We supply pilots who fly model gliders with thin moulded wings. Ordinary servos don't fit between the skins, so we need a slim digital wing servo for ailerons and flaps.

1. Volume: 3,000 a year. Works cost: 90 euros each at most, with no more than 15,000 euros of dedicated tooling.
2. Body: 10 mm thick (nominal), as the wings are built for it. The frame's opening is 33 mm long. Allow 47 mm over the fixings, and 52 mm along the output shaft, including the output and the lead up to where its wires can bend.
3. Fixing: four M2 screws in the wing's frame, square to the broad faces. They stand 37 mm apart across the shaft and 20 mm along it, and hold the servo at mid-thickness. The shaft lies 8.5 mm to one side of the pattern's middle. The horn begins 7 mm beyond the nearer pair of screws.
4. Output: standard 25-tooth, 5 mm servo spline with an M2.5 horn screw.
5. At 7.4 V: 0.93 N m stalled, 500°/s free, and 0.2 N m for long periods. On a 10 mm horn the stall puts 93 N on the shaft, in any direction square to it.
6. Travel: ±60° in normal use, and programmable to ±90°. Free play at the output: 0.6° at most.
7. Supply: 4.8 to 8.4 V from the receiver, 2 A at most. The lead has three wires and a J-type plug of 2.54 mm pitch. The signal wire carries pulse-width or serial commands.
8. Mass: 32 g at most, without the wires.
9. Environment: -10 to +50 °C in a closed, dry wing.
10. Service: a repair bench must be able to change the gears without unsoldering anything.
11. Maker: a small precision milling and gear shop with hand assembly. Its finest gear hob is module 0.3, and it can't ream or grind bores under 2 mm.

**Design reasoning**

**What the wing asks for**

The thickness rules everything. With thin walls, a gear, motor or bearing can be about 9 mm across at most. The worst load is a stall: 0.93 N m on the output while the horn pulls with 93 N outside the case.

**Fitting a drive into 10 mm**

1. **Motor upright, parallel to the output.** A motor lying along the case is the alternative. It turns square to the output, so the train would need a bevel, face or worm gear. The shop's hobs can't cut the first two, and a worm would lose much of the small motor's torque in friction. Upright, the motor, two gear pins and the output stand in one row, and all gears are spur gears.

2. **An 8.5 mm coreless motor.** It runs at 32,000 rpm free and gives 4.3 mN m at 2 A. Its bore of 8.6 mm leaves side walls of 0.7 mm. At 7.4 V the winding and its supply path total 4.0 ohm at 20 °C, so the stall current is 1.85 A and the torque 3.97 mN m.

3. **A ratio of 370:1 in five meshes.** At 65% efficiency the torque needs at least 0.93 / (0.00397 × 0.65) = 360. The speed, with 3% lost to drag, allows at most 32,000 × 0.97 / 83.3 = 373.
   - The tooth pairs are 7:28, 8:29, 9:28, 9:28 and 11:29.
   - Four meshes would be simpler. But a module 0.3 wheel that fits the 9.1 mm pocket has 29 teeth at most, so even with 7-tooth pinions throughout they reach only (29/7)⁴ = 295.
   - The result is 0.00397 × 370 × 0.65 = 0.95 N m and 84 rpm, or 503°/s.

4. **Shifted teeth.** Pinions are shifted by +0.6 and wheels by -0.6. This avoids undercut on seven teeth and leaves metal over the pinion bores. It also brings a 29-tooth wheel down to 8.94 mm, which clears the pocket by 0.08 mm a side.

5. **Two pins for four compound gears.** Gears 1 and 3 run on pin A, and gears 2 and 4 on pin B. Face widths grow from 0.6 to 4.0 mm with the torque. In a stall pin B carries about 320 N, so it is 1.6 mm thick and held at both ends.

**Holding the output against the horn**

6. **Upper bearing 5 x 9 x 2.5 mm.** A 10 mm bearing would leave no wall.
   - The stalled output mesh pushes with 0.93 / 0.00435 / cos 20° = 228 N.
   - The bearing centres are 11.85 mm apart. The upper one therefore takes up to 228 × 8.45 / 11.85 + 93 × 15.9 / 11.85 = 287 N, against a static rating of 169 N.
   - I make the roof's bore only 0.02 mm wider than the greased journal, so that it takes the excess: about 120 N over 5 × 1.05 mm, or 23 MPa.

7. **Lower bearing 2.5 x 7 x 2.5 mm.** Its small bore goes with a 2.94 mm neck, which passes the second wheel with 0.06 mm to spare. A 5 mm shaft there would run into that wheel.

8. **Shaft and output wheel are separate pieces.** Twenty-five teeth on 5 mm are finer than module 0.3, so the shaft is metal injection moulded in stainless 420. I spend the mould money here. The wheel is hobbed, pressed on a ground collar and keyed by a serration, whose play retaining compound fills.

**Knowing and driving the angle**

9. **Magnet and angle chip.** A potentiometer's track would wear round neutral. A diametral magnet on the shaft's tail faces a 14-bit chip on the board, which resolves 360 / 16,384 = 0.022°. No hard stop is needed, and firmware sets the travel.

10. **One board under motor and shaft.** The motor's terminals and the lead's socket are soldered straight into it, so there are no wires inside. Its chips aren't in the model yet. At 8.4 V a stall would draw 8.4 / 4.0 = 2.1 A, so the controller chops the current at 1.9 A. The lead plugs into the bottom and ends in the J-type plug.

**A case in three pieces**

11. **Milled 6061-T6, black anodised.** Casting needs three more tools, which the tooling limit rules out at this volume. Aluminium also allows 0.45 mm pocket walls and draws heat from the motor: at 0.23 N m it takes about 0.45 A, and 0.45² × 3.7 = 0.75 W.

12. **Upper fixing lugs on the top cover, lower ones on the middle case.** They are 1.5 mm thick. If the four lugs share the load as equal springs, the worst carries 90 N at 2.5 mm from its root fillet. That gives 90 × 2.5 / 2.25 = 100 MPa, against 240 at yield.

**Making**

- Middle case and covers: milled. The seats for pins and bearings are cut in one clamping per piece, so that the shafts line up.
- Compound gears: 16MnCr5, turned, hobbed and case hardened. The wheels are broached and pressed on their pinions' teeth, which are turned down to stubs there.
- Bores of the compound gears: too small to ream or grind, so they are milled to size, then lapped by hand to a graded pin after hardening.
- Output wheel: the same steel, with its collar seat ground true to the teeth.
- Motor pinion: 42CrMo4 at 30 HRC, turned with a groove for a puller, hobbed and left tough for its press fit.
- Gear pins: 100Cr6 wire, hardened and ground.
- Magnet holder: sawn brass tube.
- Insulating film and socket seal: die cut from PET and NBR.
- Board: four-layer FR4, with its parts placed and reflowed.
- Bought: motor, bearings, magnet, screws, socket and plugs.

**Assembly and gear changes**

1. Press the lower bearing and both pins into the middle case.
2. Press the pinion on the motor. Solder motor and socket to the board in a jig, and fit the seal.
3. Put this unit in from below, with the board on its peg, and bond the motor.
4. Stick the film in the bottom cover and screw the cover on.
5. Stack the four compound gears with grease.
6. Drop in the output shaft with its magnet and its wheel, which has been pressed on with retaining compound and left to cure.
7. Fit the top cover with its bearing, and tighten four screws.
8. Plug in the lead, then store neutral and travel.

To change gears, take the servo out of the wing and undo the four top screws. Cover, shaft and compound gears lift out; the magnet passes through the lower bearing. Motor and board stay in place, and a puller draws the pinion off the motor. With a new shaft, neutral must be stored again.

**Check against the brief**

1. Cost: not costed. One mould, bought bearings and motor, and a single hob module serve it. Hand lapping works against it. Quotes must show 90 euros each and 15,000 for tooling.
2. Size: met. The body is 10 mm thick and 30 mm long for the 33 mm opening, with 42 mm of 47 over the lugs and 35.5 + 3.3 + 7 = 45.8 mm of 52 along the shaft.
3. Fixing: met. The 2.2 mm holes are on 37 x 20 mm, the shaft is 8.5 mm off the middle, and the top face is 7 mm beyond the upper holes.
4. Output: met, with 25 teeth, 4.98 mm over the tips, and an M2.5 thread.
5. Torque and speed: the stall is missed in a warm wing. At 50 °C copper's resistance is 12% higher, which leaves 0.95 × 4.0 / 4.43 = 0.86 N m; the motor needs at most 3.4 ohm cold, with the same torque per ampere. The 0.95 N m and 503°/s rest on estimated losses; to be tested. For 0.23 N m lasting, the winding's temperature must be worked out. Two points are tight in a stall:
   - The upper bearing exceeds its rating and relies on the roof's bore, whose tolerance must be worked out for that.
   - Flank pressure in the last two meshes is estimated at 2,290 MPa against 2,400 allowed. At 8.4 V and 1.9 A it is 2,320, with misalignment still to be added.
6. Travel: met, programmable to ±105°. Free play adds up to 0.33 in the teeth + 0.13 in the bores + 0.04 at the pins = 0.5°; to be tested. Bearing play and the case's tolerances must first be added: 0.01 mm more between pin B and shaft costs 0.1°. Above about 0.7 N m a wheel that is only pressed on may slip on its collar by 0.1 to 0.3° before the serration bears, so near a stall the total could exceed 0.6°. The wheel is therefore also bonded to the serration with retaining compound. The bond has to add 0.93 - 0.7 = 0.23 N m, which is 230 / 2.7 = 85 N on 43 mm², or 2 MPa; the joint is to be tested at 0.93 N m both ways. Wheel and shaft are one spare part. The sensor sits on the shaft, so neutral holds.
7. Supply: the three-wire lead and its plug are met. The current is 1.9 A by the controller's limit, whose tolerance must be worked out; to be tested, like the commands and the range of 4.8 to 8.4 V. The 2 A socket depends on that limit.
8. Mass: met by calculation, at about 28 g of 32.
9. Environment: the grease covers -40 to 120 °C; the whole servo is to be tested. The shaft has no seal, which suits only a dry wing.
10. Service: met for the compound gears and the output wheel, which is changed with its shaft. To be tested for the motor's pinion.
   - It is pressed on 0.05 mm above the motor's nose, which leaves no room for a puller underneath. Its teeth therefore have a groove 0.5 mm wide above the first wheel, and the jaws grip the last 0.4 mm of the teeth. Even 200 N would shear these at only 200 / (7 × 0.6 × 0.4) = 120 MPa.
   - Pressing a new one on with 200 N puts 200 / 490 = 0.4 MPa on the motor's bond, and in a stall the knurl has to hold 3.97 / 0.51 = 8 N. Before release a test must show that the knurl grips a second pinion and that the bonded motor bears the pressing on. If it fails, the pinion can only be changed with the soldered motor; that misses the need, and the motor must then get plug-in terminals and, instead of its bond, a fixing that can be undone.
11. Maker's limits: met. Every hobbed gear is module 0.3, and no bore under 2 mm is reamed or ground.

There is no holding brake. With the power off, only gear and motor friction hold the surface.

design.py (build123d, millimetres) builds the pieces and their assembly, and ends with product, the parts list, where each made piece names the folder of its shop programs. Its other words: bodies: what moves as one, the first standing still; joins: how the copies of a body hold; joints: a tree, each at 0 in the pose drawn; couples: gears, screws, belts and cables; cables: drawn only; order: each copy with the way it comes from, and how far; show: about six seconds of the product at work; stands: false if it is held, hung or bolted down; mounted: what a wall, door or bench holds; yearly: how many are made in a year; spec: the ratings, loads, sizes and flows of such a product; drives: what moves each axis; tools: tool points with their payload.

FILE: design.py
"""Slim digital wing servo: a coreless motor, five spur meshes and a magnetic angle sensor in a milled case 10 mm thick.

In the servo's own frame X runs along the case toward the output, Y through the thickness and Z along the shaft,
from the bottom face. In the product it lies on a broad face, as in the wing.
"""
import math
from typing import NamedTuple

from build123d import *


# Case
LENGTH, THICKNESS, HEIGHT = 30, 10, 35.5
CORNER_R = 1.5
EDGE = 0.1  # chamfer round the top and bottom faces
DECK = 21.8  # joint of top cover and middle case
SOLE = 2.4  # joint of middle case and bottom cover
LEAD_IN = 0.3  # chamfer of pilots, pins and seats
BREAK = 0.12  # of a thin wall, whose mate has the full lead-in

# Lugs
LUG_SPAN, LUG_T = 42, 1.5
LUG_ROOT_R, LUG_CORNER_R, LUG_TIP = 1, 1.5, 0.25
LUG_W, LUG_BLEND_R = 6, 1.5
LUG_HOLE_D, LUG_PITCH = 2.2, 37  # for M2 screws into the wing's servo frame
LOWER_LUG_Z, UPPER_LUG_Z = 8.5, 28.5

# Screws: JCIS 10-70 No. 0 pan head, M1.4 x 0.3
SCREW_GRID = (27.3, 7.3)
SCREW_D, SCREW_PITCH, SCREW_CLEAR_D, HEAD_D = 1.4, 0.3, 1.5, 2.5
CROSS_SPAN, CROSS_W = 1.9, 0.4
SCREW_TURNS = (-17, 20, 25, 0)
RECESS_R = 1.9  # corner recess, concentric with its screw
TOP_RECESS, BOTTOM_RECESS = 0.8, 0.6  # depths
TOP_SCREW_L, TOP_HEAD_H = 16, 0.8
SHORT_SCREW_L, SHORT_HEAD_H = 4, 0.5
THREAD_DEPTH = 3.8


class Teeth(NamedTuple):
    """Involute teeth as a hob cuts them; backlash thins each tooth."""
    module: float
    count: int
    shift: float
    tip_d: float
    backlash: float

    @property
    def pitch_d(self):
        return self.module * self.count

    @property
    def root_d(self):
        return self.module * (self.count - 2.5 + 2 * self.shift)


class Mesh(NamedTuple):
    """A pinion, the wheel that it drives, and that wheel's width."""
    pinion: Teeth
    wheel: Teeth
    width: float

    @property
    def centres(self):
        return (self.pinion.pitch_d + self.wheel.pitch_d) / 2

    @property
    def ratio(self):
        return self.wheel.count / self.pinion.count


class Serration(NamedTuple):
    """Fine teeth with straight flanks."""
    count: int
    tip_d: float
    root_d: float


MODULE, SHIFT, PRESSURE_ANGLE, HOB_TIP_R = 0.3, 0.6, 20, 0.11  # of the whole train


def mesh(small, large, pinion_d, width, backlash):
    """The pinion is shifted out against undercut and for a rim over its bore, and topped to a land of a quarter module; the wheel is shifted in."""
    pinion = Teeth(MODULE, small, SHIFT, pinion_d, backlash / 2)
    wheel = Teeth(MODULE, large, -SHIFT, round(MODULE * (large + 2 - 2 * SHIFT), 2), backlash / 2)
    return Mesh(pinion, wheel, width)


# Gear train, from the motor to the output: 370 to 1, hobbed from bar, case hardened and greased
# Contact ratios are 1.19 to 1.34. In a stall the last two meshes bear 2290 MPa on their flanks and 730 at their roots,
# where the case takes 2400 and 2000; at the lasting torque 1130 and 180, where it takes 1500 and 600
MESHES = (
    mesh(7, 28, 2.94, width=0.6, backlash=0.03),
    mesh(8, 29, 3.26, width=0.7, backlash=0.03),
    mesh(9, 28, 3.58, width=1.2, backlash=0.02),
    mesh(9, 28, 3.58, width=2.3, backlash=0.015),
    mesh(11, 29, 4.2, width=4, backlash=0.015),
)
# The output's play is 0.5 degrees: 0.33 in the teeth, 0.13 in the bores and 0.04 at the pins' tops
# For that the bores are lapped to a graded pin after hardening, and the last two meshes are paired on a rolling tester
PRESS, PLAY = 0.012, 0.005  # on the diameter
BOSS, END_PLAY = 0.1, 0.05  # each gear runs on a boss at both ends, so that its teeth rub on nothing
OUTPUT_X = 8.5
PIN_B_X = OUTPUT_X - MESHES[4].centres
PIN_A_X = PIN_B_X - MESHES[1].centres
MOTOR_X = PIN_A_X - MESHES[0].centres
SHAFT_X = (MOTOR_X, PIN_A_X, PIN_B_X, PIN_A_X, PIN_B_X, OUTPUT_X)
WHEEL_Z = [DECK + BOSS + sum(m.width + 2 * BOSS + END_PLAY for m in MESHES[:k]) for k in range(5)]
PINION_Z = [DECK, DECK, WHEEL_Z[2] - BOSS, WHEEL_Z[3] - BOSS]
PINION_TOP = [z + m.width + BOSS for z, m in zip(WHEEL_Z[1:], MESHES[1:])]
STUB, STUB_ROOT = 0.3, 0.1  # a wheel is pressed on its pinion's teeth, which are turned down to stubs: over and under the pitch diameter

# Gear pins: gears 1 and 3 run on pin A, gears 2 and 4 on pin B
# In a stall pin B carries 320 N: 750 MPa of bending, and 100 MPa at the edge of its seat
BORE_A, PIN_A_L, PIN_A_Z = 1.2, 12, 18
BORE_B, PIN_B_L, PIN_B_Z = 1.6, 18, 16.5
PINION_BORES = (BORE_A, BORE_B, BORE_A, BORE_B)
PIN_ROOM = 0.1

# Output shaft: 25-tooth servo spline of 5 mm, M2.5 for the horn's screw
# The spline is finer than the hobs, so the shaft is metal injection moulded and its wheel is a piece of its own
SPLINE, TOOTH_LAND, TOOTH_FLANK = Serration(25, 4.98, 4.4), 0.24, 20
SPLINE_CHAMFER, HORN_SINK_D = 0.35, 3.3
HORN_THREAD_D, HORN_THREAD_PITCH = 2.5, 0.45
SPLINE_PROUD, HORN_THREAD_L, HORN_ARM = 3.3, 5, 10
SERRATION, SERRATION_HOLE_D = Serration(29, 5.7, 5.2), 5.3  # drives the shaft from its wheel
SERRATION_PLAY, SERRATION_TIP_ROOM = 0.012, 0.02  # on the diameter, and over each tip: the moulded teeth must not spread the hardened rim
COLLAR_D, COLLAR_L, WHEEL_HUB_D = 5.8, 1.5, 6.3  # the ground collar centres the wheel and is its stop
NECK_D, NECK_R = 2.94, 0.3  # the neck passes the second wheel, and stands on the lower bearing's inner ring
TAIL_Z, SPIGOT_L = 6.4, 2.5

# Two ball bearings as bore, outside, width: MR95 and 692X, of 169 and 129 N static rating
# The upper one is the largest that the case holds. It takes 70 N at the lasting torque; a stall against a 10 mm horn
# puts up to 290 N there and 95 N on the lower one. At its rating the upper one has given by 0.01,
# and the greased journal then leans on the roof's close bore, which carries the rest at 23 MPa
UPPER_BEARING, LOWER_BEARING = (5, 9, 2.5), (2.5, 7, 2.5)
SEAT_PRESS = 0.01  # of the outer rings in the aluminium
UPPER_SEAT_D, LOWER_SEAT_D = UPPER_BEARING[1] - SEAT_PRESS, LOWER_BEARING[1] - SEAT_PRESS
ROOF_HOLE_D = 5.02
RING_RELIEF_D, RING_RELIEF = 7.2, 0.1  # keeps the roof off the inner ring
TAIL_HOLE_D = 5

# Pockets of both covers, and the middle case's pilots that enter them
POCKET_L, POCKET_W = 27.2, 9.1
POCKET_R = 2.2
PILOT_PLAY = 0.04
PILOT_TOP = DECK + 0.7
TOP_PILOT_GAP = (-11, 4)  # open for the motor's pinion and the gears
BOTTOM_PILOT_GAP = (-11.5, -5.5)  # open beside the motor
BRIDGE = (PIN_A_X - 1.6, PIN_A_X + 2.4)  # carries the upper end of pin A
BRIDGE_Z = PINION_TOP[2] + END_PLAY
CEILING_Z = PINION_TOP[3] + END_PLAY
SEAT_TOP = CEILING_Z + UPPER_BEARING[2]
LOWER_BEARING_Z = PILOT_TOP - LOWER_BEARING[2]
FLOOR, LEDGE_W, LEDGE_END = 0.5, 0.5, 1.3  # of the bottom cover; the ledge is wider at its ends, over the screw recesses

# Electronics bay and main board; a peg beside the angle chip locates the board, and with it clocks the motor
BAY, BAY_W, BAY_TOP = (-3.5, 11.1), 8, 15.5
BOARD_T, BOARD_GAP, MAIN_BOARD_Z = 0.8, 0.1, 1
PILOT_BOTTOM = MAIN_BOARD_Z + BOARD_T  # the socket's seal presses the board against the pilots
LEDGE_Z = MAIN_BOARD_Z - BOARD_GAP  # leaves room for a board at its thickest
PEG_X, PEG_D, PEG_H, PEG_HOLE_D = 12, 1.2, 0.7, 1.25
INSULATOR, INSULATOR_W, INSULATOR_T, INSULATOR_R = (-10.3, -6.3), 7.4, 0.1, 1.5

# Motor, standing on the main board
MOTOR_D, MOTOR_L, MOTOR_Z = 8.5, 19, PILOT_BOTTOM
NOSE_D, NOSE_L, MOTOR_PLAY = 4, 1, 0.01  # the play of the nose in the deck, and of the shaft in the nose
MOTOR_SHAFT_D, MOTOR_PINION_L = 1, 1.6
MOTOR_PINION_BORE = 1.02  # sized after drilling; only the crests of the shaft's knurl bite into it
PULLER_GROOVE, PULLER_GROOVE_D = (0.7, 1.2), 1.65  # above the first wheel and just under the teeth's roots; a puller's jaws grip the teeth over it
TERMINALS = ((2.5, 0.9), (-2.5, 0.6))  # y and diameter: plus is too thick for the hole of minus
TERMINAL_L, TERMINAL_GAP = 1.1, 0.2
BOND_GAP = 0.1
MOTOR_BORE_TOP = MOTOR_Z + MOTOR_L + BOND_GAP
MOTOR_PINION_Z = MOTOR_Z + MOTOR_L + NOSE_L + END_PLAY

# Magnet and its holder: both pass the lower bearing, so that shaft and gears lift out under the top cover
MAGNET_D, MAGNET_H = 2, 3
MAGNET_Z = TAIL_Z - MAGNET_H
HOLDER_D, HOLDER_GAP = 2.4, 0.02  # drawn tube 2.4 x 0.2; the gap for the adhesive comes off magnet and spigot
HOLDER_L = MAGNET_H + SPIGOT_L

# Socket in the bottom, JST PH with three contacts, and the lead from it to a Futaba J plug
SOCKET_X, SOCKET_Y, SOCKET_SIZE, SOCKET_PITCH = -0.6, -0.55, (7.9, 4.5, 6), 2  # its contacts lie on the middle plane
SOCKET_WALL, SOCKET_DEPTH, SOCKET_KEY, SOCKET_PIN, SOCKET_LEG, SOCKET_HOLE_D = 0.5, 4.8, 3, 0.5, 3.4, 0.75
LEAD_PLUG_OUT, LEAD_PLUG_GRIP = 2, 0.04
WINDOW_GAP, WINDOW_R = 0.2, 0.6
SEAL_RIM, SEAL_T, SEAL_GRIP = 1, 0.6, 0.1
WIRE_D = 1.1
PLUG_SIZE, PLUG_PITCH, PLUG_KEY = (7.9, 2.7, 14), 2.54, (1.1, 0.7, 9)
PLUG_Y, PLUG_Z = (PLUG_SIZE[1] - THICKNESS) / 2, -34
SOCKET_MOUTH = MAIN_BOARD_Z - SOCKET_SIZE[2]

BASE = (Align.CENTER, Align.CENTER, Align.MIN)
TOP = (Align.CENTER, Align.CENTER, Align.MAX)
FLIP = Rot(180, 0, 0)
CORNERS = [(sx * SCREW_GRID[0] / 2, sy * SCREW_GRID[1] / 2) for sx in (-1, 1) for sy in (-1, 1)]


def level(z):
    return Plane.XY.offset(z)


def half_section(*corners):
    """The half section of a turned piece, through (radius, z) corners."""
    with BuildSketch(Plane.XZ) as section:
        Polygon(*corners, align=None)
    return section.sketch


def bay_outline(z, ends, width):
    """A pocket with milled corners at its left end and a half round at its right."""
    with BuildSketch(level(z)) as outline:
        with Locations((ends[1] - width / 2, 0)):
            Circle(width / 2)
            Rectangle(width, width, align=(Align.MAX, Align.CENTER), mode=Mode.SUBTRACT)
            Rectangle(ends[1] - ends[0] - width / 2, width, align=(Align.MAX, Align.CENTER))
        fillet(outline.vertices().group_by(Axis.X)[0], POCKET_R)
    return outline.sketch


def pilot_outline(z, gap):
    """The two ends of a cover's pocket."""
    with BuildSketch(level(z)) as outline:
        SlotOverall(POCKET_L - PILOT_PLAY, POCKET_W - PILOT_PLAY)
        with Locations((sum(gap) / 2, 0)):
            Rectangle(gap[1] - gap[0], THICKNESS, mode=Mode.SUBTRACT)
    return outline.sketch


def recess_outline(z):
    """The four screw recesses, open toward the corners."""
    with BuildSketch(level(z)) as outline:
        with GridLocations(SCREW_GRID[0] + 2 * RECESS_R, SCREW_GRID[1] + 2 * RECESS_R, 2, 2):
            RectangleRounded(4 * RECESS_R, 4 * RECESS_R, RECESS_R)
    return outline.sketch


def lug_plan(z):
    """Case and lugs, seen along the shaft."""
    with BuildSketch(level(z)) as plan:
        RectangleRounded(LENGTH, THICKNESS, CORNER_R)
        Rectangle(LUG_SPAN, LUG_T)
        fillet([v for v in plan.vertices() if abs(v.Y) < LUG_T and abs(v.X) < LENGTH / 2 + LUG_ROOT_R], LUG_ROOT_R)
        chamfer([v for v in plan.vertices() if abs(v.X) > LUG_PITCH / 2], LUG_TIP)
    return plan.sketch


def lug_side(z):
    """Case and a pair of lugs at height z, seen on a broad face."""
    with BuildSketch(Plane.XZ.shift_origin((0, 0, z))) as side:
        Rectangle(LENGTH, 2 * HEIGHT)
        RectangleRounded(LUG_SPAN, LUG_W, LUG_CORNER_R)
        fillet([v for v in side.vertices() if abs(v.Y) < LUG_W and abs(v.X) < LENGTH / 2 + LUG_BLEND_R], LUG_BLEND_R)
        with GridLocations(LUG_PITCH, 0, 2, 1):
            Circle(LUG_HOLE_D / 2, mode=Mode.SUBTRACT)
    return side.sketch


def tooth_outline(teeth, z):
    """A gear's outline at height z, with a tooth on +X: involute flanks, and the fillets that the hob's round tips leave."""
    angle, pitch_r, step = math.radians(PRESSURE_ANGLE), teeth.pitch_d / 2, 2 * math.pi / teeth.count
    base_r, root_r, outer_r, nose = pitch_r * math.cos(angle), teeth.root_d / 2, teeth.tip_d / 2, HOB_TIP_R
    thickness = teeth.module * (math.pi / 2 + 2 * teeth.shift * math.tan(angle)) - teeth.backlash
    rise = root_r + nose - pitch_r

    def on_fillet(slope):
        across = -rise / math.tan(slope)
        x, y = pitch_r + rise - nose * math.sin(slope), across + nose * math.cos(slope)
        return math.hypot(x, y), (thickness / 2 - rise * math.tan(angle) + nose / math.cos(angle) + across) / pitch_r - math.atan2(y, x)

    def on_flank(r):
        roll = math.acos(base_r / r)
        return r, thickness / (2 * pitch_r) + math.tan(angle) - angle - math.tan(roll) + roll

    def place(r, turn, tooth, side=1):
        return Vector(r, 0).rotate(Axis.Z, math.degrees(tooth * step + side * turn))

    root = [on_fillet(math.pi / 2 - (math.pi / 2 - angle) * k / 5) for k in range(6)]
    flank = [root[-1], *(on_flank(root[-1][0] + (outer_r - root[-1][0]) * (k / 5) ** 2) for k in range(1, 6))]
    with BuildSketch(level(z)) as outline:
        with BuildLine():
            edges = []
            for tooth in range(teeth.count):
                edges += [Edge.make_spline([place(*p, tooth, side) for p in curve]) for side in (-1, 1) for curve in (root, flank)]
                edges.append(Edge.make_three_point_arc(place(*flank[-1], tooth, -1), place(outer_r, 0, tooth), place(*flank[-1], tooth)))
                edges.append(Edge.make_three_point_arc(place(*root[0], tooth), place(root_r, step / 2, tooth), place(*root[0], tooth + 1, -1)))
            add(edges)
        make_face()
    return outline.sketch


def serrated_outline(teeth, z, stock=0):
    """A serration's outline at height z, with a tooth on +X; stock makes the teeth higher."""
    reach = (teeth.tip_d - teeth.root_d) / 2 + BREAK
    with BuildSketch(level(z)) as outline:
        with PolarLocations(teeth.tip_d / 2, teeth.count):
            spread = reach * math.tan(math.radians(TOOTH_FLANK))
            Polygon((-reach, -TOOTH_LAND / 2 - spread), (TOOTH_LAND / 2 / spread * reach, 0), (-reach, TOOTH_LAND / 2 + spread), align=None)
        Circle(teeth.root_d / 2)
        Circle(teeth.tip_d / 2 + stock, mode=Mode.INTERSECT)
    return outline.sketch


def wheel_hole(stage):
    """A drilled hole, broached: in wheel 0 to 3 to a press fit on the stubs of its pinion, in wheel 4 to a close fit on the shaft's serration."""
    with BuildSketch() as hole:
        if stage < 4:
            pinion = MESHES[stage + 1].pinion
            add(tooth_outline(pinion._replace(tip_d=pinion.pitch_d + STUB - PRESS, backlash=pinion.backlash + PRESS / 2), 0))
            Circle((pinion.pitch_d - STUB_ROOT) / 2)
        else:
            add(serrated_outline(SERRATION._replace(tip_d=SERRATION.tip_d + SERRATION_PLAY), 0, SERRATION_TIP_ROOM))
            Circle(SERRATION_HOLE_D / 2)
    return hole.sketch


def pinion_profile(stage):
    """(radius, z) along the turned blank of pinion 0 to 3: lower boss, lead-in, seat of the wheel, teeth, upper boss."""
    teeth = MESHES[stage + 1].pinion
    boss, stub, tip = (teeth.root_d - END_PLAY) / 2, (teeth.pitch_d + STUB) / 2, teeth.tip_d / 2
    wheel, top = WHEEL_Z[stage] - PINION_Z[stage], PINION_TOP[stage] - PINION_Z[stage]
    shoulder = wheel + MESHES[stage].width
    return [(boss, 0), (boss, wheel - BOSS / 2), (stub, wheel + LEAD_IN / 2), (stub, shoulder), (tip, shoulder), (tip, top - BOSS), (boss, top - BOSS), (boss, top)]


def tail_profile():
    """(radius, z) along the output shaft under its collar: spigot, stem, lead-in, lower journal, neck."""
    end, foot, shoulder = (z - WHEEL_Z[4] for z in (TAIL_Z, LOWER_BEARING_Z - LEAD_IN, PILOT_TOP))
    spigot, stem, journal, neck = (d / 2 for d in (MAGNET_D - HOLDER_GAP, HOLDER_D, LOWER_BEARING[0], NECK_D))
    return [(spigot - LEAD_IN, end), (spigot, end + LEAD_IN), (spigot, end + SPIGOT_L), (stem, end + SPIGOT_L),
            (stem, foot - LEAD_IN), (journal, foot), (journal, shoulder), (neck, shoulder), (neck, 0)]


def make_top_cover():
    """Origin in its joint face."""
    top, seat_top = HEIGHT - DECK, SEAT_TOP - DECK
    with BuildPart() as cover:
        extrude(lug_plan(0), top)
        extrude(lug_side(UPPER_LUG_Z - DECK), THICKNESS, both=True, mode=Mode.INTERSECT)
        extrude(recess_outline(top), -TOP_RECESS, mode=Mode.SUBTRACT)
        chamfer(cover.edges().group_by(Axis.Z)[-1], EDGE)
        with Locations(*CORNERS):
            Cylinder(SCREW_CLEAR_D / 2, top, align=BASE, mode=Mode.SUBTRACT)
        # Gear pocket, deeper on both sides of the bridge
        with BuildSketch():
            SlotOverall(POCKET_L, POCKET_W)
        extrude(amount=BRIDGE_Z - DECK, mode=Mode.SUBTRACT)
        extrude(bay_outline(0, (BRIDGE[1], POCKET_L / 2), POCKET_W), CEILING_Z - DECK, mode=Mode.SUBTRACT)
        extrude(bay_outline(0, (-BRIDGE[0], POCKET_L / 2), POCKET_W).rotate(Axis.Z, 180), CEILING_Z - DECK, mode=Mode.SUBTRACT)
        chamfer(max(cover.faces().sort_by(Axis.Z)[0].inner_wires(), key=lambda mouth: mouth.length).edges(), BREAK)
        for x, bore, mouth, end in ((PIN_A_X, BORE_A, BRIDGE_Z, PIN_A_Z + PIN_A_L), (PIN_B_X, BORE_B, CEILING_Z, PIN_B_Z + PIN_B_L)):
            with Locations(Pos(x, 0, mouth - DECK) * FLIP):
                CounterSinkHole(bore / 2, bore / 2 + LEAD_IN, end + PIN_ROOM - mouth, 90)
        # The pocket's walls lead the bearing into its seat
        with Locations((OUTPUT_X, 0)):
            Cylinder(UPPER_SEAT_D / 2, seat_top, align=BASE, mode=Mode.SUBTRACT)
            Cylinder(RING_RELIEF_D / 2, seat_top + RING_RELIEF, align=BASE, mode=Mode.SUBTRACT)
            Cylinder(ROOF_HOLE_D / 2, top, align=BASE, mode=Mode.SUBTRACT)
    return cover.part


def make_middle_case():
    """Origin as the servo's."""
    with BuildPart() as case:
        extrude(lug_plan(SOLE), DECK - SOLE)
        extrude(lug_side(LOWER_LUG_Z), THICKNESS, both=True, mode=Mode.INTERSECT)
        # Pilots for both covers; the main board lies against the lower ones
        extrude(pilot_outline(DECK, TOP_PILOT_GAP), PILOT_TOP - DECK)
        extrude(pilot_outline(SOLE, BOTTOM_PILOT_GAP), PILOT_BOTTOM - SOLE)
        chamfer(case.edges().group_by(Axis.Z)[-1] + case.edges().group_by(Axis.Z)[0], LEAD_IN)
        with Locations((PEG_X, 0, PILOT_BOTTOM)):
            Cylinder(PEG_D / 2, PEG_H, align=TOP)
        chamfer(case.edges().group_by(Axis.Z)[0], LEAD_IN)
        # Motor bore and bay, from below
        with Locations(Pos(MOTOR_X, 0, PILOT_BOTTOM) * FLIP):
            CounterSinkHole((MOTOR_D + BOND_GAP) / 2, (MOTOR_D + BOND_GAP) / 2 + LEAD_IN, MOTOR_BORE_TOP - PILOT_BOTTOM, 90)
        extrude(bay_outline(0, BAY, BAY_W), BAY_TOP, mode=Mode.SUBTRACT)
        # Seats of motor nose, pins and bearing, from above
        with Locations((MOTOR_X, 0, DECK)):
            Hole(NOSE_D / 2, DECK - MOTOR_BORE_TOP)
        for x, bore, foot in ((PIN_A_X, BORE_A, PIN_A_Z), (PIN_B_X, BORE_B, PIN_B_Z)):
            with Locations((x, 0, DECK)):
                CounterSinkHole((bore - PLAY - PRESS) / 2, bore / 2 + BREAK, DECK - foot, 90)
        with Locations((OUTPUT_X, 0, PILOT_TOP)):
            CounterSinkHole(LOWER_SEAT_D / 2, LOWER_SEAT_D / 2 + LEAD_IN, LOWER_BEARING[2], 90)
            Hole(TAIL_HOLE_D / 2, PILOT_TOP - BAY_TOP)
        # M1.4 threads
        with Locations(*[(x, y, z) for x, y in CORNERS for z in (SOLE, DECK - THREAD_DEPTH)]):
            Cylinder(SCREW_D / 2, THREAD_DEPTH, align=BASE, mode=Mode.SUBTRACT)
    return case.part


def make_bottom_cover():
    """A tray with a ledge that backs the main board"""
    with BuildPart() as cover:
        with BuildSketch():
            RectangleRounded(LENGTH, THICKNESS, CORNER_R)
        extrude(amount=SOLE)
        extrude(recess_outline(0), BOTTOM_RECESS, mode=Mode.SUBTRACT)
        chamfer(cover.edges().group_by(Axis.Z)[0], EDGE)
        with BuildSketch(level(LEDGE_Z)):
            SlotOverall(POCKET_L, POCKET_W)
        extrude(amount=SOLE, mode=Mode.SUBTRACT)
        with BuildSketch(level(FLOOR)):
            SlotOverall(POCKET_L - 2 * LEDGE_END, POCKET_W - 2 * LEDGE_W)
        extrude(amount=SOLE, mode=Mode.SUBTRACT)
        with BuildSketch():
            with Locations(*CORNERS):
                Circle(SCREW_CLEAR_D / 2)
            with Locations((SOCKET_X, SOCKET_Y)):
                RectangleRounded(SOCKET_SIZE[0] + 2 * WINDOW_GAP, SOCKET_SIZE[1] + 2 * WINDOW_GAP, WINDOW_R)
        extrude(amount=SOLE, mode=Mode.SUBTRACT)
        chamfer(max(cover.faces().sort_by(Axis.Z)[-1].inner_wires(), key=lambda mouth: mouth.length).edges(), BREAK)
    return cover.part


def make_output_shaft():
    """Spigot, tail, neck, collar, serration, journal and spline in one piece; origin in the collar's underside."""
    spline, nose = (z - WHEEL_Z[4] for z in (HEIGHT, HEIGHT + SPLINE_PROUD))
    collar, journal, tip = (d / 2 for d in (COLLAR_D, UPPER_BEARING[0], SPLINE.tip_d))
    tail = tail_profile()
    with BuildPart() as shaft:
        extrude(serrated_outline(SPLINE, spline), nose - spline)
        revolve(half_section((tip - SPLINE_CHAMFER, nose), (tip + SPLINE_CHAMFER, nose), (tip + SPLINE_CHAMFER, nose - 2 * SPLINE_CHAMFER)), Axis.Z, mode=Mode.SUBTRACT)
        revolve(half_section((0, tail[0][1]), *tail, (collar, 0), (collar, COLLAR_L), (journal, COLLAR_L), (journal, spline), (0, spline)), Axis.Z)
        fillet(shaft.edges().filter_by_position(Axis.Z, -BOSS, BOSS).filter_by(GeomType.CIRCLE).sort_by(SortBy.RADIUS)[0], NECK_R)
        extrude(serrated_outline(SERRATION, COLLAR_L), MESHES[4].width - COLLAR_L)
        with Locations((0, 0, nose)):
            CounterSinkHole(HORN_THREAD_D / 2, HORN_SINK_D / 2, HORN_THREAD_L, 90)
    return shaft.part


def make_output_wheel():
    """Pressed over the shaft's serration onto its collar; its hub faces the upper bearing"""
    width = MESHES[4].width
    with BuildPart() as wheel:
        extrude(tooth_outline(MESHES[4].wheel, 0), width)
        Cylinder(WHEEL_HUB_D / 2, width + BOSS, align=BASE)
        extrude(wheel_hole(4), width + BOSS, mode=Mode.SUBTRACT)
        with Locations(FLIP):
            CounterSinkHole((COLLAR_D - PRESS) / 2, COLLAR_D / 2 + LEAD_IN, COLLAR_L, 90)
    return wheel.part


def make_wheel(stage):
    """The wheel of compound gear 0 to 3"""
    with BuildPart() as wheel:
        extrude(tooth_outline(MESHES[stage].wheel, 0), MESHES[stage].width)
        extrude(wheel_hole(stage), MESHES[stage].width, mode=Mode.SUBTRACT)
    return wheel.part


def make_pinion(stage):
    """The pinion of compound gear 0 to 3, hobbed through its whole length"""
    teeth, profile, bore = MESHES[stage + 1].pinion, pinion_profile(stage), PINION_BORES[stage]
    length = profile[-1][1]
    with BuildPart() as pinion:
        extrude(tooth_outline(teeth._replace(tip_d=teeth.tip_d + END_PLAY), 0), length)
        revolve(half_section((0, 0), *profile, (0, length)), Axis.Z, mode=Mode.INTERSECT)
        with Locations(FLIP):
            CounterSinkHole(bore / 2, bore / 2 + BREAK, length, 90)
    return pinion.part


def make_motor_pinion():
    """Pressed on the motor's knurled shaft, flush with its end; a puller draws it off by its groove"""
    low, high = PULLER_GROOVE
    core, rim = PULLER_GROOVE_D / 2, MESHES[0].pinion.tip_d / 2 + BREAK
    with BuildPart() as pinion:
        extrude(tooth_outline(MESHES[0].pinion, 0), MOTOR_PINION_L)
        revolve(half_section((core, low), (rim, low), (rim, high), (core, high)), Axis.Z, mode=Mode.SUBTRACT)
        with Locations(FLIP):
            CounterSinkHole(MOTOR_PINION_BORE / 2, MOTOR_PINION_BORE / 2 + BREAK, MOTOR_PINION_L, 90)
    return pinion.part


def make_gear_pin(bore, length):
    with BuildPart() as pin:
        Cylinder((bore - PLAY) / 2, length, align=BASE)
        chamfer(pin.edges().filter_by(GeomType.CIRCLE), LEAD_IN)
    return pin.part


def make_inner_ring(bore, outside, width):
    with BuildPart() as ring:
        Cylinder(bore / 2 + (outside - bore) / 6, width, align=BASE)
        Hole(bore / 2)
        chamfer(ring.edges().filter_by(GeomType.CIRCLE).group_by(SortBy.RADIUS)[0], BREAK)
    return ring.part


def make_outer_ring(bore, outside, width):
    """With the band that its balls and cage fill."""
    cage, race, rim, sunk = bore / 2 + (outside - bore) / 5, bore / 2 + (outside - bore) / 3, outside / 2, 0.15
    with BuildPart() as ring:
        revolve(half_section((cage, sunk), (race, sunk), (race, 0), (rim, 0), (rim, width), (race, width),
                             (race, width - sunk), (cage, width - sunk)), Axis.Z)
        chamfer(ring.edges().filter_by(GeomType.CIRCLE).group_by(SortBy.RADIUS)[-1], BREAK)
    return ring.part


def make_motor():
    """Can, pilot nose, fixed inner magnet and brush cap with two terminals; origin in its rear face"""
    can_wall, cap_t, brush_room, magnet_d = 0.45, 1.5, 4, 6.4
    with BuildPart() as motor:
        Cylinder(MOTOR_D / 2, MOTOR_L, align=BASE)
        Cylinder((NOSE_D - MOTOR_PLAY) / 2, MOTOR_L + NOSE_L, align=BASE)
        chamfer(motor.edges().group_by(Axis.Z)[-1] + motor.edges().filter_by(GeomType.CIRCLE).group_by(SortBy.RADIUS)[-1], LEAD_IN)
        bore, room, front = (MOTOR_SHAFT_D + MOTOR_PLAY) / 2, MOTOR_D / 2 - can_wall, MOTOR_L - can_wall
        revolve(half_section((0, cap_t), (room, cap_t), (room, front), (magnet_d / 2, front), (magnet_d / 2, brush_room),
                             (bore, brush_room), (bore, MOTOR_L + NOSE_L), (0, MOTOR_L + NOSE_L)), Axis.Z, mode=Mode.SUBTRACT)
        for y, d in TERMINALS:
            with Locations((0, y)):
                Cylinder(d / 2, TERMINAL_L, align=TOP)
    return motor.part


def make_motor_rotor():
    """Shaft with a knurled end, commutator hub and self-supporting coil"""
    shaft, coil_in, coil_out = MOTOR_SHAFT_D / 2, 3.35, 3.65
    foot, hub, hub_top, coil_top = 1.5, 2.8, 3.6, 17.5
    knurl, seat, end = MOTOR_PINION_BORE / 2 + PRESS, MOTOR_PINION_Z - MOTOR_Z, MOTOR_PINION_Z + MOTOR_PINION_L - MOTOR_Z
    with BuildPart() as rotor:
        revolve(half_section((0, foot), (shaft, foot), (shaft, hub), (coil_out, hub), (coil_out, coil_top), (coil_in, coil_top),
                             (coil_in, hub_top), (shaft, hub_top), (shaft, seat), (knurl, seat), (knurl, end), (0, end)), Axis.Z)
        chamfer(rotor.edges().group_by(Axis.Z)[-1], BREAK)
    return rotor.part


def make_magnet_holder():
    """A brass sleeve that holds the magnet in line with the shaft's spigot"""
    with BuildPart() as holder:
        Cylinder(HOLDER_D / 2, HOLDER_L, align=BASE)
        Hole(MAGNET_D / 2)
    return holder.part


def make_magnet():
    with BuildPart() as magnet:
        Cylinder((MAGNET_D - HOLDER_GAP) / 2, MAGNET_H, align=BASE)
        chamfer(magnet.edges().filter_by(GeomType.CIRCLE), BREAK)
    return magnet.part


def make_main_board():
    """A bare board with holes for the motor's terminals, the socket's pins and the peg"""
    with BuildPart() as board:
        with BuildSketch():
            SlotOverall(POCKET_L - 2 * BOARD_GAP, POCKET_W - 2 * BOARD_GAP)
        extrude(amount=BOARD_T)
        for y, d in TERMINALS:
            with Locations((MOTOR_X, y)):
                Hole((d + TERMINAL_GAP) / 2)
        with Locations((SOCKET_X, 0)), GridLocations(SOCKET_PITCH, 0, 3, 1):
            Hole(SOCKET_HOLE_D / 2)
        with Locations((PEG_X, 0)):
            Hole(PEG_HOLE_D / 2)
    return board.part


def make_insulator():
    """Self-adhesive film on the bottom cover's floor, under the motor's solder joints"""
    with BuildPart() as film:
        with BuildSketch():
            RectangleRounded(INSULATOR[1] - INSULATOR[0], INSULATOR_W, INSULATOR_R)
        extrude(amount=INSULATOR_T)
    return film.part


def make_socket_seal():
    """A rubber frame that grips the socket, and is squeezed between the board and the cover's floor"""
    length, width, _ = SOCKET_SIZE
    with BuildPart() as seal:
        with BuildSketch():
            RectangleRounded(length + 2 * SEAL_RIM, width + 2 * SEAL_RIM, SEAL_RIM)
            RectangleRounded(length - SEAL_GRIP, width - SEAL_GRIP, WINDOW_R, mode=Mode.SUBTRACT)
        extrude(amount=SEAL_T)
    return seal.part


def make_socket():
    """JST PH header with a key slot in one wall; origin on the board, in the middle of its body"""
    length, width, height = SOCKET_SIZE
    with BuildPart() as socket:
        Box(length, width, height, align=TOP)
        chamfer(socket.edges().filter_by(Axis.Z), LEAD_IN)
        with Locations((0, 0, -height)):
            Box(length - 2 * SOCKET_WALL, width - 2 * SOCKET_WALL, SOCKET_DEPTH, align=BASE, mode=Mode.SUBTRACT)
            Box(SOCKET_KEY, width, SOCKET_DEPTH, align=(Align.CENTER, Align.MIN, Align.MIN), mode=Mode.SUBTRACT)
        with Locations((0, -SOCKET_Y, SOCKET_LEG)), GridLocations(SOCKET_PITCH, 0, 3, 1):
            Box(SOCKET_PIN, SOCKET_PIN, SOCKET_LEG + height - 1, align=TOP)
    return socket.part


def make_lead_plug():
    """JST PH housing with its key; origin in the socket's mouth"""
    length, width, _ = SOCKET_SIZE
    with BuildPart() as plug:
        Box(length - 2 * SOCKET_WALL, width - 2 * SOCKET_WALL + LEAD_PLUG_GRIP, SOCKET_DEPTH, align=BASE)
        chamfer(plug.edges().group_by(Axis.Z)[-1], LEAD_IN)
        Box(SOCKET_KEY, width / 2, SOCKET_DEPTH - 1, align=(Align.CENTER, Align.MIN, Align.MIN))
        Box(length, width, LEAD_PLUG_OUT, align=TOP)
        with Locations((0, -SOCKET_Y)), GridLocations(SOCKET_PITCH, 0, 3, 1):
            Box(SOCKET_PIN, SOCKET_PIN, SOCKET_DEPTH, align=BASE, mode=Mode.SUBTRACT)
            Box(1.5, 1.5, LEAD_PLUG_OUT, align=TOP, mode=Mode.SUBTRACT)
    return plug.part


def make_plug():
    """Futaba J plug: three sockets at 2.54 and a key on one side; origin in its wire end"""
    width, thickness, length = PLUG_SIZE
    with BuildPart() as plug:
        Box(width, thickness, length, align=TOP)
        chamfer(plug.edges().filter_by(Axis.Z), 0.3)
        with Locations((width / 2, 0, -length)):
            Box(*PLUG_KEY, align=(Align.MIN, Align.CENTER, Align.MIN))
        with GridLocations(PLUG_PITCH, 0, 3, 1):
            Box(1.8, 1.8, 2, align=TOP, mode=Mode.SUBTRACT)
            with Locations((0, 0, -length)):
                Box(0.9, 0.9, 6, align=BASE, mode=Mode.SUBTRACT)
            with Locations((0, thickness / 2, -length / 2)):
                Box(1.4, 0.8, 3, mode=Mode.SUBTRACT)
    return plug.part


def make_screw(length, head_h):
    with BuildPart() as screw:
        Cylinder(HEAD_D / 2, head_h, align=BASE)
        fillet(screw.edges().group_by(Axis.Z)[-1], 0.6 * head_h)
        Cylinder(SCREW_D / 2, length, align=TOP)
        chamfer(screw.edges().group_by(Axis.Z)[0], SCREW_PITCH / 2)
        for plane in (Plane.XZ, Plane.YZ):
            with BuildSketch(plane):
                Polygon((-CROSS_W / 2, head_h / 8), (CROSS_W / 2, head_h / 8), (CROSS_SPAN / 2, 0.7 * head_h), (CROSS_SPAN / 2, head_h),
                        (-CROSS_SPAN / 2, head_h), (-CROSS_SPAN / 2, 0.7 * head_h), align=None)
            extrude(amount=CROSS_W / 2, both=True, mode=Mode.SUBTRACT)
    return screw.part


POSE = Pos(0, HEIGHT, THICKNESS / 2) * Rot(90, 0, 0)


def at(x, y, z, turn=0):
    """A place in the servo's frame."""
    return POSE * Pos(x, y, z) * Rot(0, 0, turn)


def point(x, y, z):
    return list(at(x, y, z).position)


def way(x, y, z):
    return [x, -z, y]


def gear_turn(k):
    """How far shaft k of the train (0 the motor's, 5 the output) stands turned, so that its teeth lie in those of the next."""
    if k == len(MESHES):
        return 180
    toward = 0 if SHAFT_X[k + 1] > SHAFT_X[k] else 180
    return (toward - (180 - MESHES[k].wheel.count * (toward + 180 - gear_turn(k + 1))) / MESHES[k].pinion.count) % 360


if __name__ == "__main__":
    top_screw, short_screw = make_screw(TOP_SCREW_L, TOP_HEAD_H), make_screw(SHORT_SCREW_L, SHORT_HEAD_H)
    assembly = Compound(children=[
        POSE * make_middle_case(),  # Middle case-1
        at(0, 0, DECK) * make_top_cover(),  # Top cover-1
        POSE * make_bottom_cover(),  # Bottom cover-1
        *[at(x, y, HEIGHT - TOP_RECESS, turn) * top_screw for (x, y), turn in zip(CORNERS, SCREW_TURNS)],  # Top screw
        *[at(x, y, BOTTOM_RECESS) * FLIP * short_screw for x, y in CORNERS],  # Short screw
        at(MOTOR_X, 0, MOTOR_Z) * make_motor(),  # Motor-1
        at(MOTOR_X, 0, MOTOR_Z) * make_motor_rotor(),  # Motor rotor-1
        at(MOTOR_X, 0, MOTOR_PINION_Z, gear_turn(0)) * make_motor_pinion(),  # Motor pinion-1
        at(PIN_A_X, 0, PIN_A_Z) * make_gear_pin(BORE_A, PIN_A_L),  # Gear pin A-1
        at(PIN_B_X, 0, PIN_B_Z) * make_gear_pin(BORE_B, PIN_B_L),  # Gear pin B-1
        at(PIN_A_X, 0, PINION_Z[0], gear_turn(1)) * make_pinion(0),  # First pinion-1
        at(PIN_A_X, 0, WHEEL_Z[0], gear_turn(1)) * make_wheel(0),  # First wheel-1
        at(PIN_B_X, 0, PINION_Z[1], gear_turn(2)) * make_pinion(1),  # Second pinion-1
        at(PIN_B_X, 0, WHEEL_Z[1], gear_turn(2)) * make_wheel(1),  # Second wheel-1
        at(PIN_A_X, 0, PINION_Z[2], gear_turn(3)) * make_pinion(2),  # Third pinion-1
        at(PIN_A_X, 0, WHEEL_Z[2], gear_turn(3)) * make_wheel(2),  # Third wheel-1
        at(PIN_B_X, 0, PINION_Z[3], gear_turn(4)) * make_pinion(3),  # Fourth pinion-1
        at(PIN_B_X, 0, WHEEL_Z[3], gear_turn(4)) * make_wheel(3),  # Fourth wheel-1
        at(OUTPUT_X, 0, WHEEL_Z[4], gear_turn(5)) * make_output_shaft(),  # Output shaft-1
        at(OUTPUT_X, 0, WHEEL_Z[4], gear_turn(5)) * make_output_wheel(),  # Output wheel-1
        at(OUTPUT_X, 0, CEILING_Z) * make_inner_ring(*UPPER_BEARING),  # Upper bearing inner ring-1
        at(OUTPUT_X, 0, CEILING_Z) * make_outer_ring(*UPPER_BEARING),  # Upper bearing outer ring-1
        at(OUTPUT_X, 0, LOWER_BEARING_Z) * make_inner_ring(*LOWER_BEARING),  # Lower bearing inner ring-1
        at(OUTPUT_X, 0, LOWER_BEARING_Z) * make_outer_ring(*LOWER_BEARING),  # Lower bearing outer ring-1
        at(OUTPUT_X, 0, MAGNET_Z) * make_magnet_holder(),  # Magnet holder-1
        at(OUTPUT_X, 0, MAGNET_Z) * make_magnet(),  # Magnet-1
        at(0, 0, MAIN_BOARD_Z) * make_main_board(),  # Main board-1
        at(sum(INSULATOR) / 2, 0, FLOOR) * make_insulator(),  # Insulator-1
        at(SOCKET_X, SOCKET_Y, MAIN_BOARD_Z) * make_socket(),  # Socket-1
        at(SOCKET_X, SOCKET_Y, MAIN_BOARD_Z - SEAL_T) * make_socket_seal(),  # Socket seal-1
        at(SOCKET_X, SOCKET_Y, SOCKET_MOUTH) * make_lead_plug(),  # Lead plug-1
        at(SOCKET_X, PLUG_Y, PLUG_Z) * make_plug(),  # Plug-1
    ])

OUT, BACK = way(0, 0, 1), way(0, 0, -1)
STAGES = ("First", "Second", "Third", "Fourth")
MOTOR = "coreless DC motor 8.5 x 20 with its nose, knurled shaft 1, 7.4 V, 32000 rpm, stall 4.3 mNm at 2 A"
GEAR_STEEL, MOTOR_PINION_STEEL = "case-hardening steel 16MnCr5", "alloy steel 42CrMo4"


def made(name, material, finish):
    return {name: {"folder": name.lower().replace(" ", "_"), "material": material, "finish": finish}}


def bought_screw(length, head):
    thread = {"male": True, "d": SCREW_D, "pitch": SCREW_PITCH, "from": [0, 0, 0], "to": [0, 0, -length]}
    return {"bought": f"cross recess pan head screw M1.4 x {length}, JCIS 10-70 No. 0 type {head}, with locking patch", "material": "steel", "finish": "nickel", "threads": [thread]}


def bought_bearing(name, number, sizes, grams):
    bought = "ball bearing {}, {} x {} x {}".format(number, *sizes)
    return {f"{name} {ring} ring": {"bought": bought, "material": "bearing steel 100Cr6", "finish": "steel", "grams": mass}
            for ring, mass in zip(("inner", "outer"), grams)}


def lead_wire(k, colour):
    """A wire of the flat lead, from the plug in the servo's socket to the one for the receiver."""
    start, run = SOCKET_MOUTH - LEAD_PLUG_OUT, (PLUG_Z - SOCKET_MOUTH + LEAD_PLUG_OUT) / 3
    path = [(SOCKET_PITCH, 0, SOCKET_MOUTH), (SOCKET_PITCH, 0, start), (WIRE_D, 0, start + run), (WIRE_D, PLUG_Y, start + 2 * run),
            (PLUG_PITCH, PLUG_Y, PLUG_Z), (PLUG_PITCH, PLUG_Y, PLUG_Z - 2)]
    return {"d": WIRE_D, "finish": f"{colour} plastic", "through": [["case", point(SOCKET_X + k * pitch, y, z), BACK] for pitch, y, z in path]}


def hinge(name, x, z, **more):
    return {"name": name, "type": "hinge", "on": "case", "moves": name, "at": point(x, 0, z), "axis": OUT, **more}


def put(copies, side, travel):
    return {"put": copies, "from": side, "travel": travel}


TRAIN = ["rotor", *[f"{name.lower()} gear" for name in STAGES], "output"]
PINIONS = [f"{name} pinion-1" for name in ("Motor", *STAGES)]
WHEELS = [f"{name} wheel-1" for name in (*STAGES, "Output")]

product = {
    "name": "Slim digital wing servo",
    "yearly": 3000,
    "pieces": {
        **made("Middle case", "aluminium 6061-T6", "black anodised"),
        **made("Top cover", "aluminium 6061-T6", "black anodised"),
        **made("Bottom cover", "aluminium 6061-T6", "black anodised"),
        **made("Output shaft", "stainless steel 420", "stainless steel"),
        **made("Output wheel", GEAR_STEEL, "steel"),
        **made("Motor pinion", MOTOR_PINION_STEEL, "steel"),
        **{name: entry for stage in STAGES for part in ("wheel", "pinion") for name, entry in made(f"{stage} {part}", GEAR_STEEL, "steel").items()},
        **made("Gear pin A", "bearing steel 100Cr6", "steel"),
        **made("Gear pin B", "bearing steel 100Cr6", "steel"),
        **made("Magnet holder", "brass C260", "brass"),
        **made("Main board", "FR4", "green plastic"),
        **made("Insulator", "PET", "clear"),
        **made("Socket seal", "rubber NBR", "black rubber"),
        "Motor": {"bought": MOTOR, "material": "steel", "finish": "nickel", "grams": 4.4},
        "Motor rotor": {"bought": MOTOR, "material": "steel", "finish": "copper", "grams": 0.7},
        **bought_bearing("Upper bearing", "MR95", UPPER_BEARING, (0.18, 0.32)),
        **bought_bearing("Lower bearing", "692X", LOWER_BEARING, (0.12, 0.28)),
        "Magnet": {"bought": f"neodymium rod magnet {MAGNET_D} x {MAGNET_H}, diametral", "material": "neodymium", "finish": "nickel", "grams": 0.07},
        "Top screw": bought_screw(TOP_SCREW_L, 3),
        "Short screw": bought_screw(SHORT_SCREW_L, 2),
        "Socket": {"bought": "header JST B3B-PH-K, 3 contacts at 2, 2 A", "material": "PA6", "finish": "white plastic", "grams": 0.2},
        "Lead plug": {"bought": "plug JST PHR-3, 3 crimped contacts at 2, 2 A", "material": "PA6", "finish": "white plastic", "grams": 0.2},
        "Plug": {"bought": "servo plug, Futaba J, 3 crimped contacts at 2.54, 3 A", "material": "PA6", "finish": "black plastic", "grams": 0.4},
    },
    "bodies": {
        "case": ["Middle case-1"],
        "rotor": ["Motor rotor-1", "Motor pinion-1"],
        **{f"{name.lower()} gear": [f"{name} pinion-1", f"{name} wheel-1"] for name in STAGES},
        "output": ["Output shaft-1", "Output wheel-1", "Upper bearing inner ring-1", "Lower bearing inner ring-1", "Magnet holder-1", "Magnet-1"],
    },
    "joins": [
        ["Motor-1", "Middle case-1", "glue"],
        ["Motor-1", "Main board-1", "solder"],
        ["Socket-1", "Main board-1", "solder"],
        ["Lead plug-1", "Socket-1", "press"],
        ["Motor pinion-1", "Motor rotor-1", "press"],
        *[[f"{name} wheel-1", f"{name} pinion-1", "press"] for name in STAGES],
        # Retaining compound fills the serration's play as well, so that the wheel can't slip on its collar in a stall
        ["Output wheel-1", "Output shaft-1", "press"],
        ["Gear pin A-1", "Middle case-1", "press"],
        ["Gear pin B-1", "Middle case-1", "press"],
        ["Upper bearing outer ring-1", "Top cover-1", "press"],
        ["Lower bearing outer ring-1", "Middle case-1", "press"],
        # The inner rings are no press but a push fit on their ground journals, so that cover and shaft lift out by hand
        ["Upper bearing inner ring-1", "Output shaft-1", "press"],
        ["Lower bearing inner ring-1", "Output shaft-1", "press"],
        ["Magnet holder-1", "Output shaft-1", "glue"],
        ["Magnet-1", "Magnet holder-1", "glue"],
        ["Insulator-1", "Bottom cover-1", "glue"],
    ],
    "joints": [
        hinge("output", OUTPUT_X, CEILING_Z, range=[-105, 105]),
        *[hinge(TRAIN[k + 1], SHAFT_X[k + 1], WHEEL_Z[k]) for k in range(4)],
        hinge("rotor", MOTOR_X, MOTOR_BORE_TOP),
    ],
    "couples": [{"follows": TRAIN[k], "drive": TRAIN[k + 1], "ratio": -MESHES[k].ratio, "between": [PINIONS[k], WHEELS[k]]} for k in range(4, -1, -1)],
    # Stall: 7.4 V / (3.7 ohm + 0.3 in driver and lead) = 1.85 A, or 3.97 mN m; x 370 x 0.65 = 0.95 N m, and a quarter of it for long
    # Speed: 32000 rpm / 370, less 3 % for the train's drag = 84 rpm, or 0.12 s for 60 degrees
    "drives": [{"joint": "output", "by": ["Motor-1", "Motor rotor-1"], "rated": 0.23, "peak": 0.95, "speed": 500, "brake": False}],
    "tools": [{"on": "Output shaft-1", "at": point(OUTPUT_X + HORN_ARM, 0, HEIGHT + SPLINE_PROUD), "payload_kg": 9.5}],
    # Supply: 4.8 to 8.4 V (7.4 rated), 2 A at most, from the receiver through the lead's red and black wires to the socket J1 of the main board.
    # 3.3 V, 20 mA: from the regulator U2 to the controller U1 and the angle chip U3.
    # Motor: the interlocked H-bridge Q1 to Q8, good for 3.4 A, drives it, brakes it or lets it coast.
    # The controller's ADC reads the shunts R3 and R5; it chops the current to 1.9 A, at 8.4 V too, and brakes before a reversal.
    # The motor's two terminals are soldered into the main board.
    # Angle sensor: MA730 under the magnet, read over SPI with 14 bits (0.022 degrees) all round; its zero is stored after assembly.
    # Command and programming: the lead's white wire, through the clamp D1 and R1, to the controller.
    # There is no holding brake and no stop button: the firmware cuts the bridge in a long stall, and the receiver's switch cuts the supply.
    "cables": [lead_wire(k, colour) for k, colour in zip((-1, 0, 1), ("black", "red", "white"))],
    "order": [
        {"put": ["Middle case-1"]},
        put(["Lower bearing outer ring-1", "Lower bearing inner ring-1"], OUT, 4),
        put(["Gear pin A-1", "Gear pin B-1"], OUT, 7),
        # The motor is soldered to the board in a jig with the case's bore and peg, and only then bonded, so that the board clocks it
        {"group": "motor", "steps": [{"put": ["Motor-1", "Motor rotor-1"]}, put(["Motor pinion-1"], OUT, 3)]},
        {"group": "drive", "steps": [{"put": ["Main board-1"]}, put(["Socket-1"], BACK, 5), put(["@motor"], OUT, 3), put(["Socket seal-1"], BACK, 8)]},
        put(["@drive"], BACK, 25),
        {"group": "tray", "steps": [{"put": ["Bottom cover-1"]}, put(["Insulator-1"], OUT, 3)]},
        put(["@tray"], BACK, 10),
        put([f"Short screw-{n}" for n in (1, 2, 3, 4)], BACK, 8),
        # Pins, bosses, teeth and the shaft's journal get synthetic gear grease with PTFE as they go in, NLGI 1 for -40 to 120 C, 0.15 g in all
        *[{"group": f"{name.lower()} gear", "steps": [{"put": [f"{name} pinion-1"]}, put([f"{name} wheel-1"], BACK, 4)]} for name in STAGES],
        *[put([f"@{name.lower()} gear"], OUT, 14) for name in STAGES],
        {"group": "output", "steps": [{"put": ["Output shaft-1"]}, put(["Output wheel-1"], OUT, 13), put(["Magnet holder-1"], BACK, 4), put(["Magnet-1"], BACK, 4)]},
        put(["@output"], OUT, 33),
        {"group": "lid", "steps": [{"put": ["Top cover-1"]}, put(["Upper bearing outer ring-1", "Upper bearing inner ring-1"], BACK, 14)]},
        put(["@lid"], OUT, 19),
        put([f"Top screw-{n}" for n in (1, 2, 3, 4)], OUT, 22),
        put(["Lead plug-1"], BACK, 7),
        put(["Plug-1"], BACK, 10),
    ],
    "show": [
        {"move": {"output": 60}, "seconds": 1.2},
        {"move": {"output": -60}, "seconds": 2},
        {"move": {"output": 25}, "seconds": 1.2},
        {"move": {"output": -25}, "seconds": 0.8},
        {"move": {"output": 0}, "seconds": 0.8},
    ],
    "stands": False,
    # Four M2 screws, which belong to the wing, hold the lugs on its servo frame
    "mounted": ["Middle case-1", "Top cover-1"],
    "spec": {
        "size": [LUG_SPAN, None, THICKNESS],
        "grams": 28,
        "volts": 7.4,
        "loads": [{"joint": "output", "newton_metres": 0.93},
                  {"on": "Output shaft-1", "newtons": 93, "way": way(0, 1, 0), "at": point(OUTPUT_X, 0, HEIGHT + SPLINE_PROUD / 2)}],
    },
}
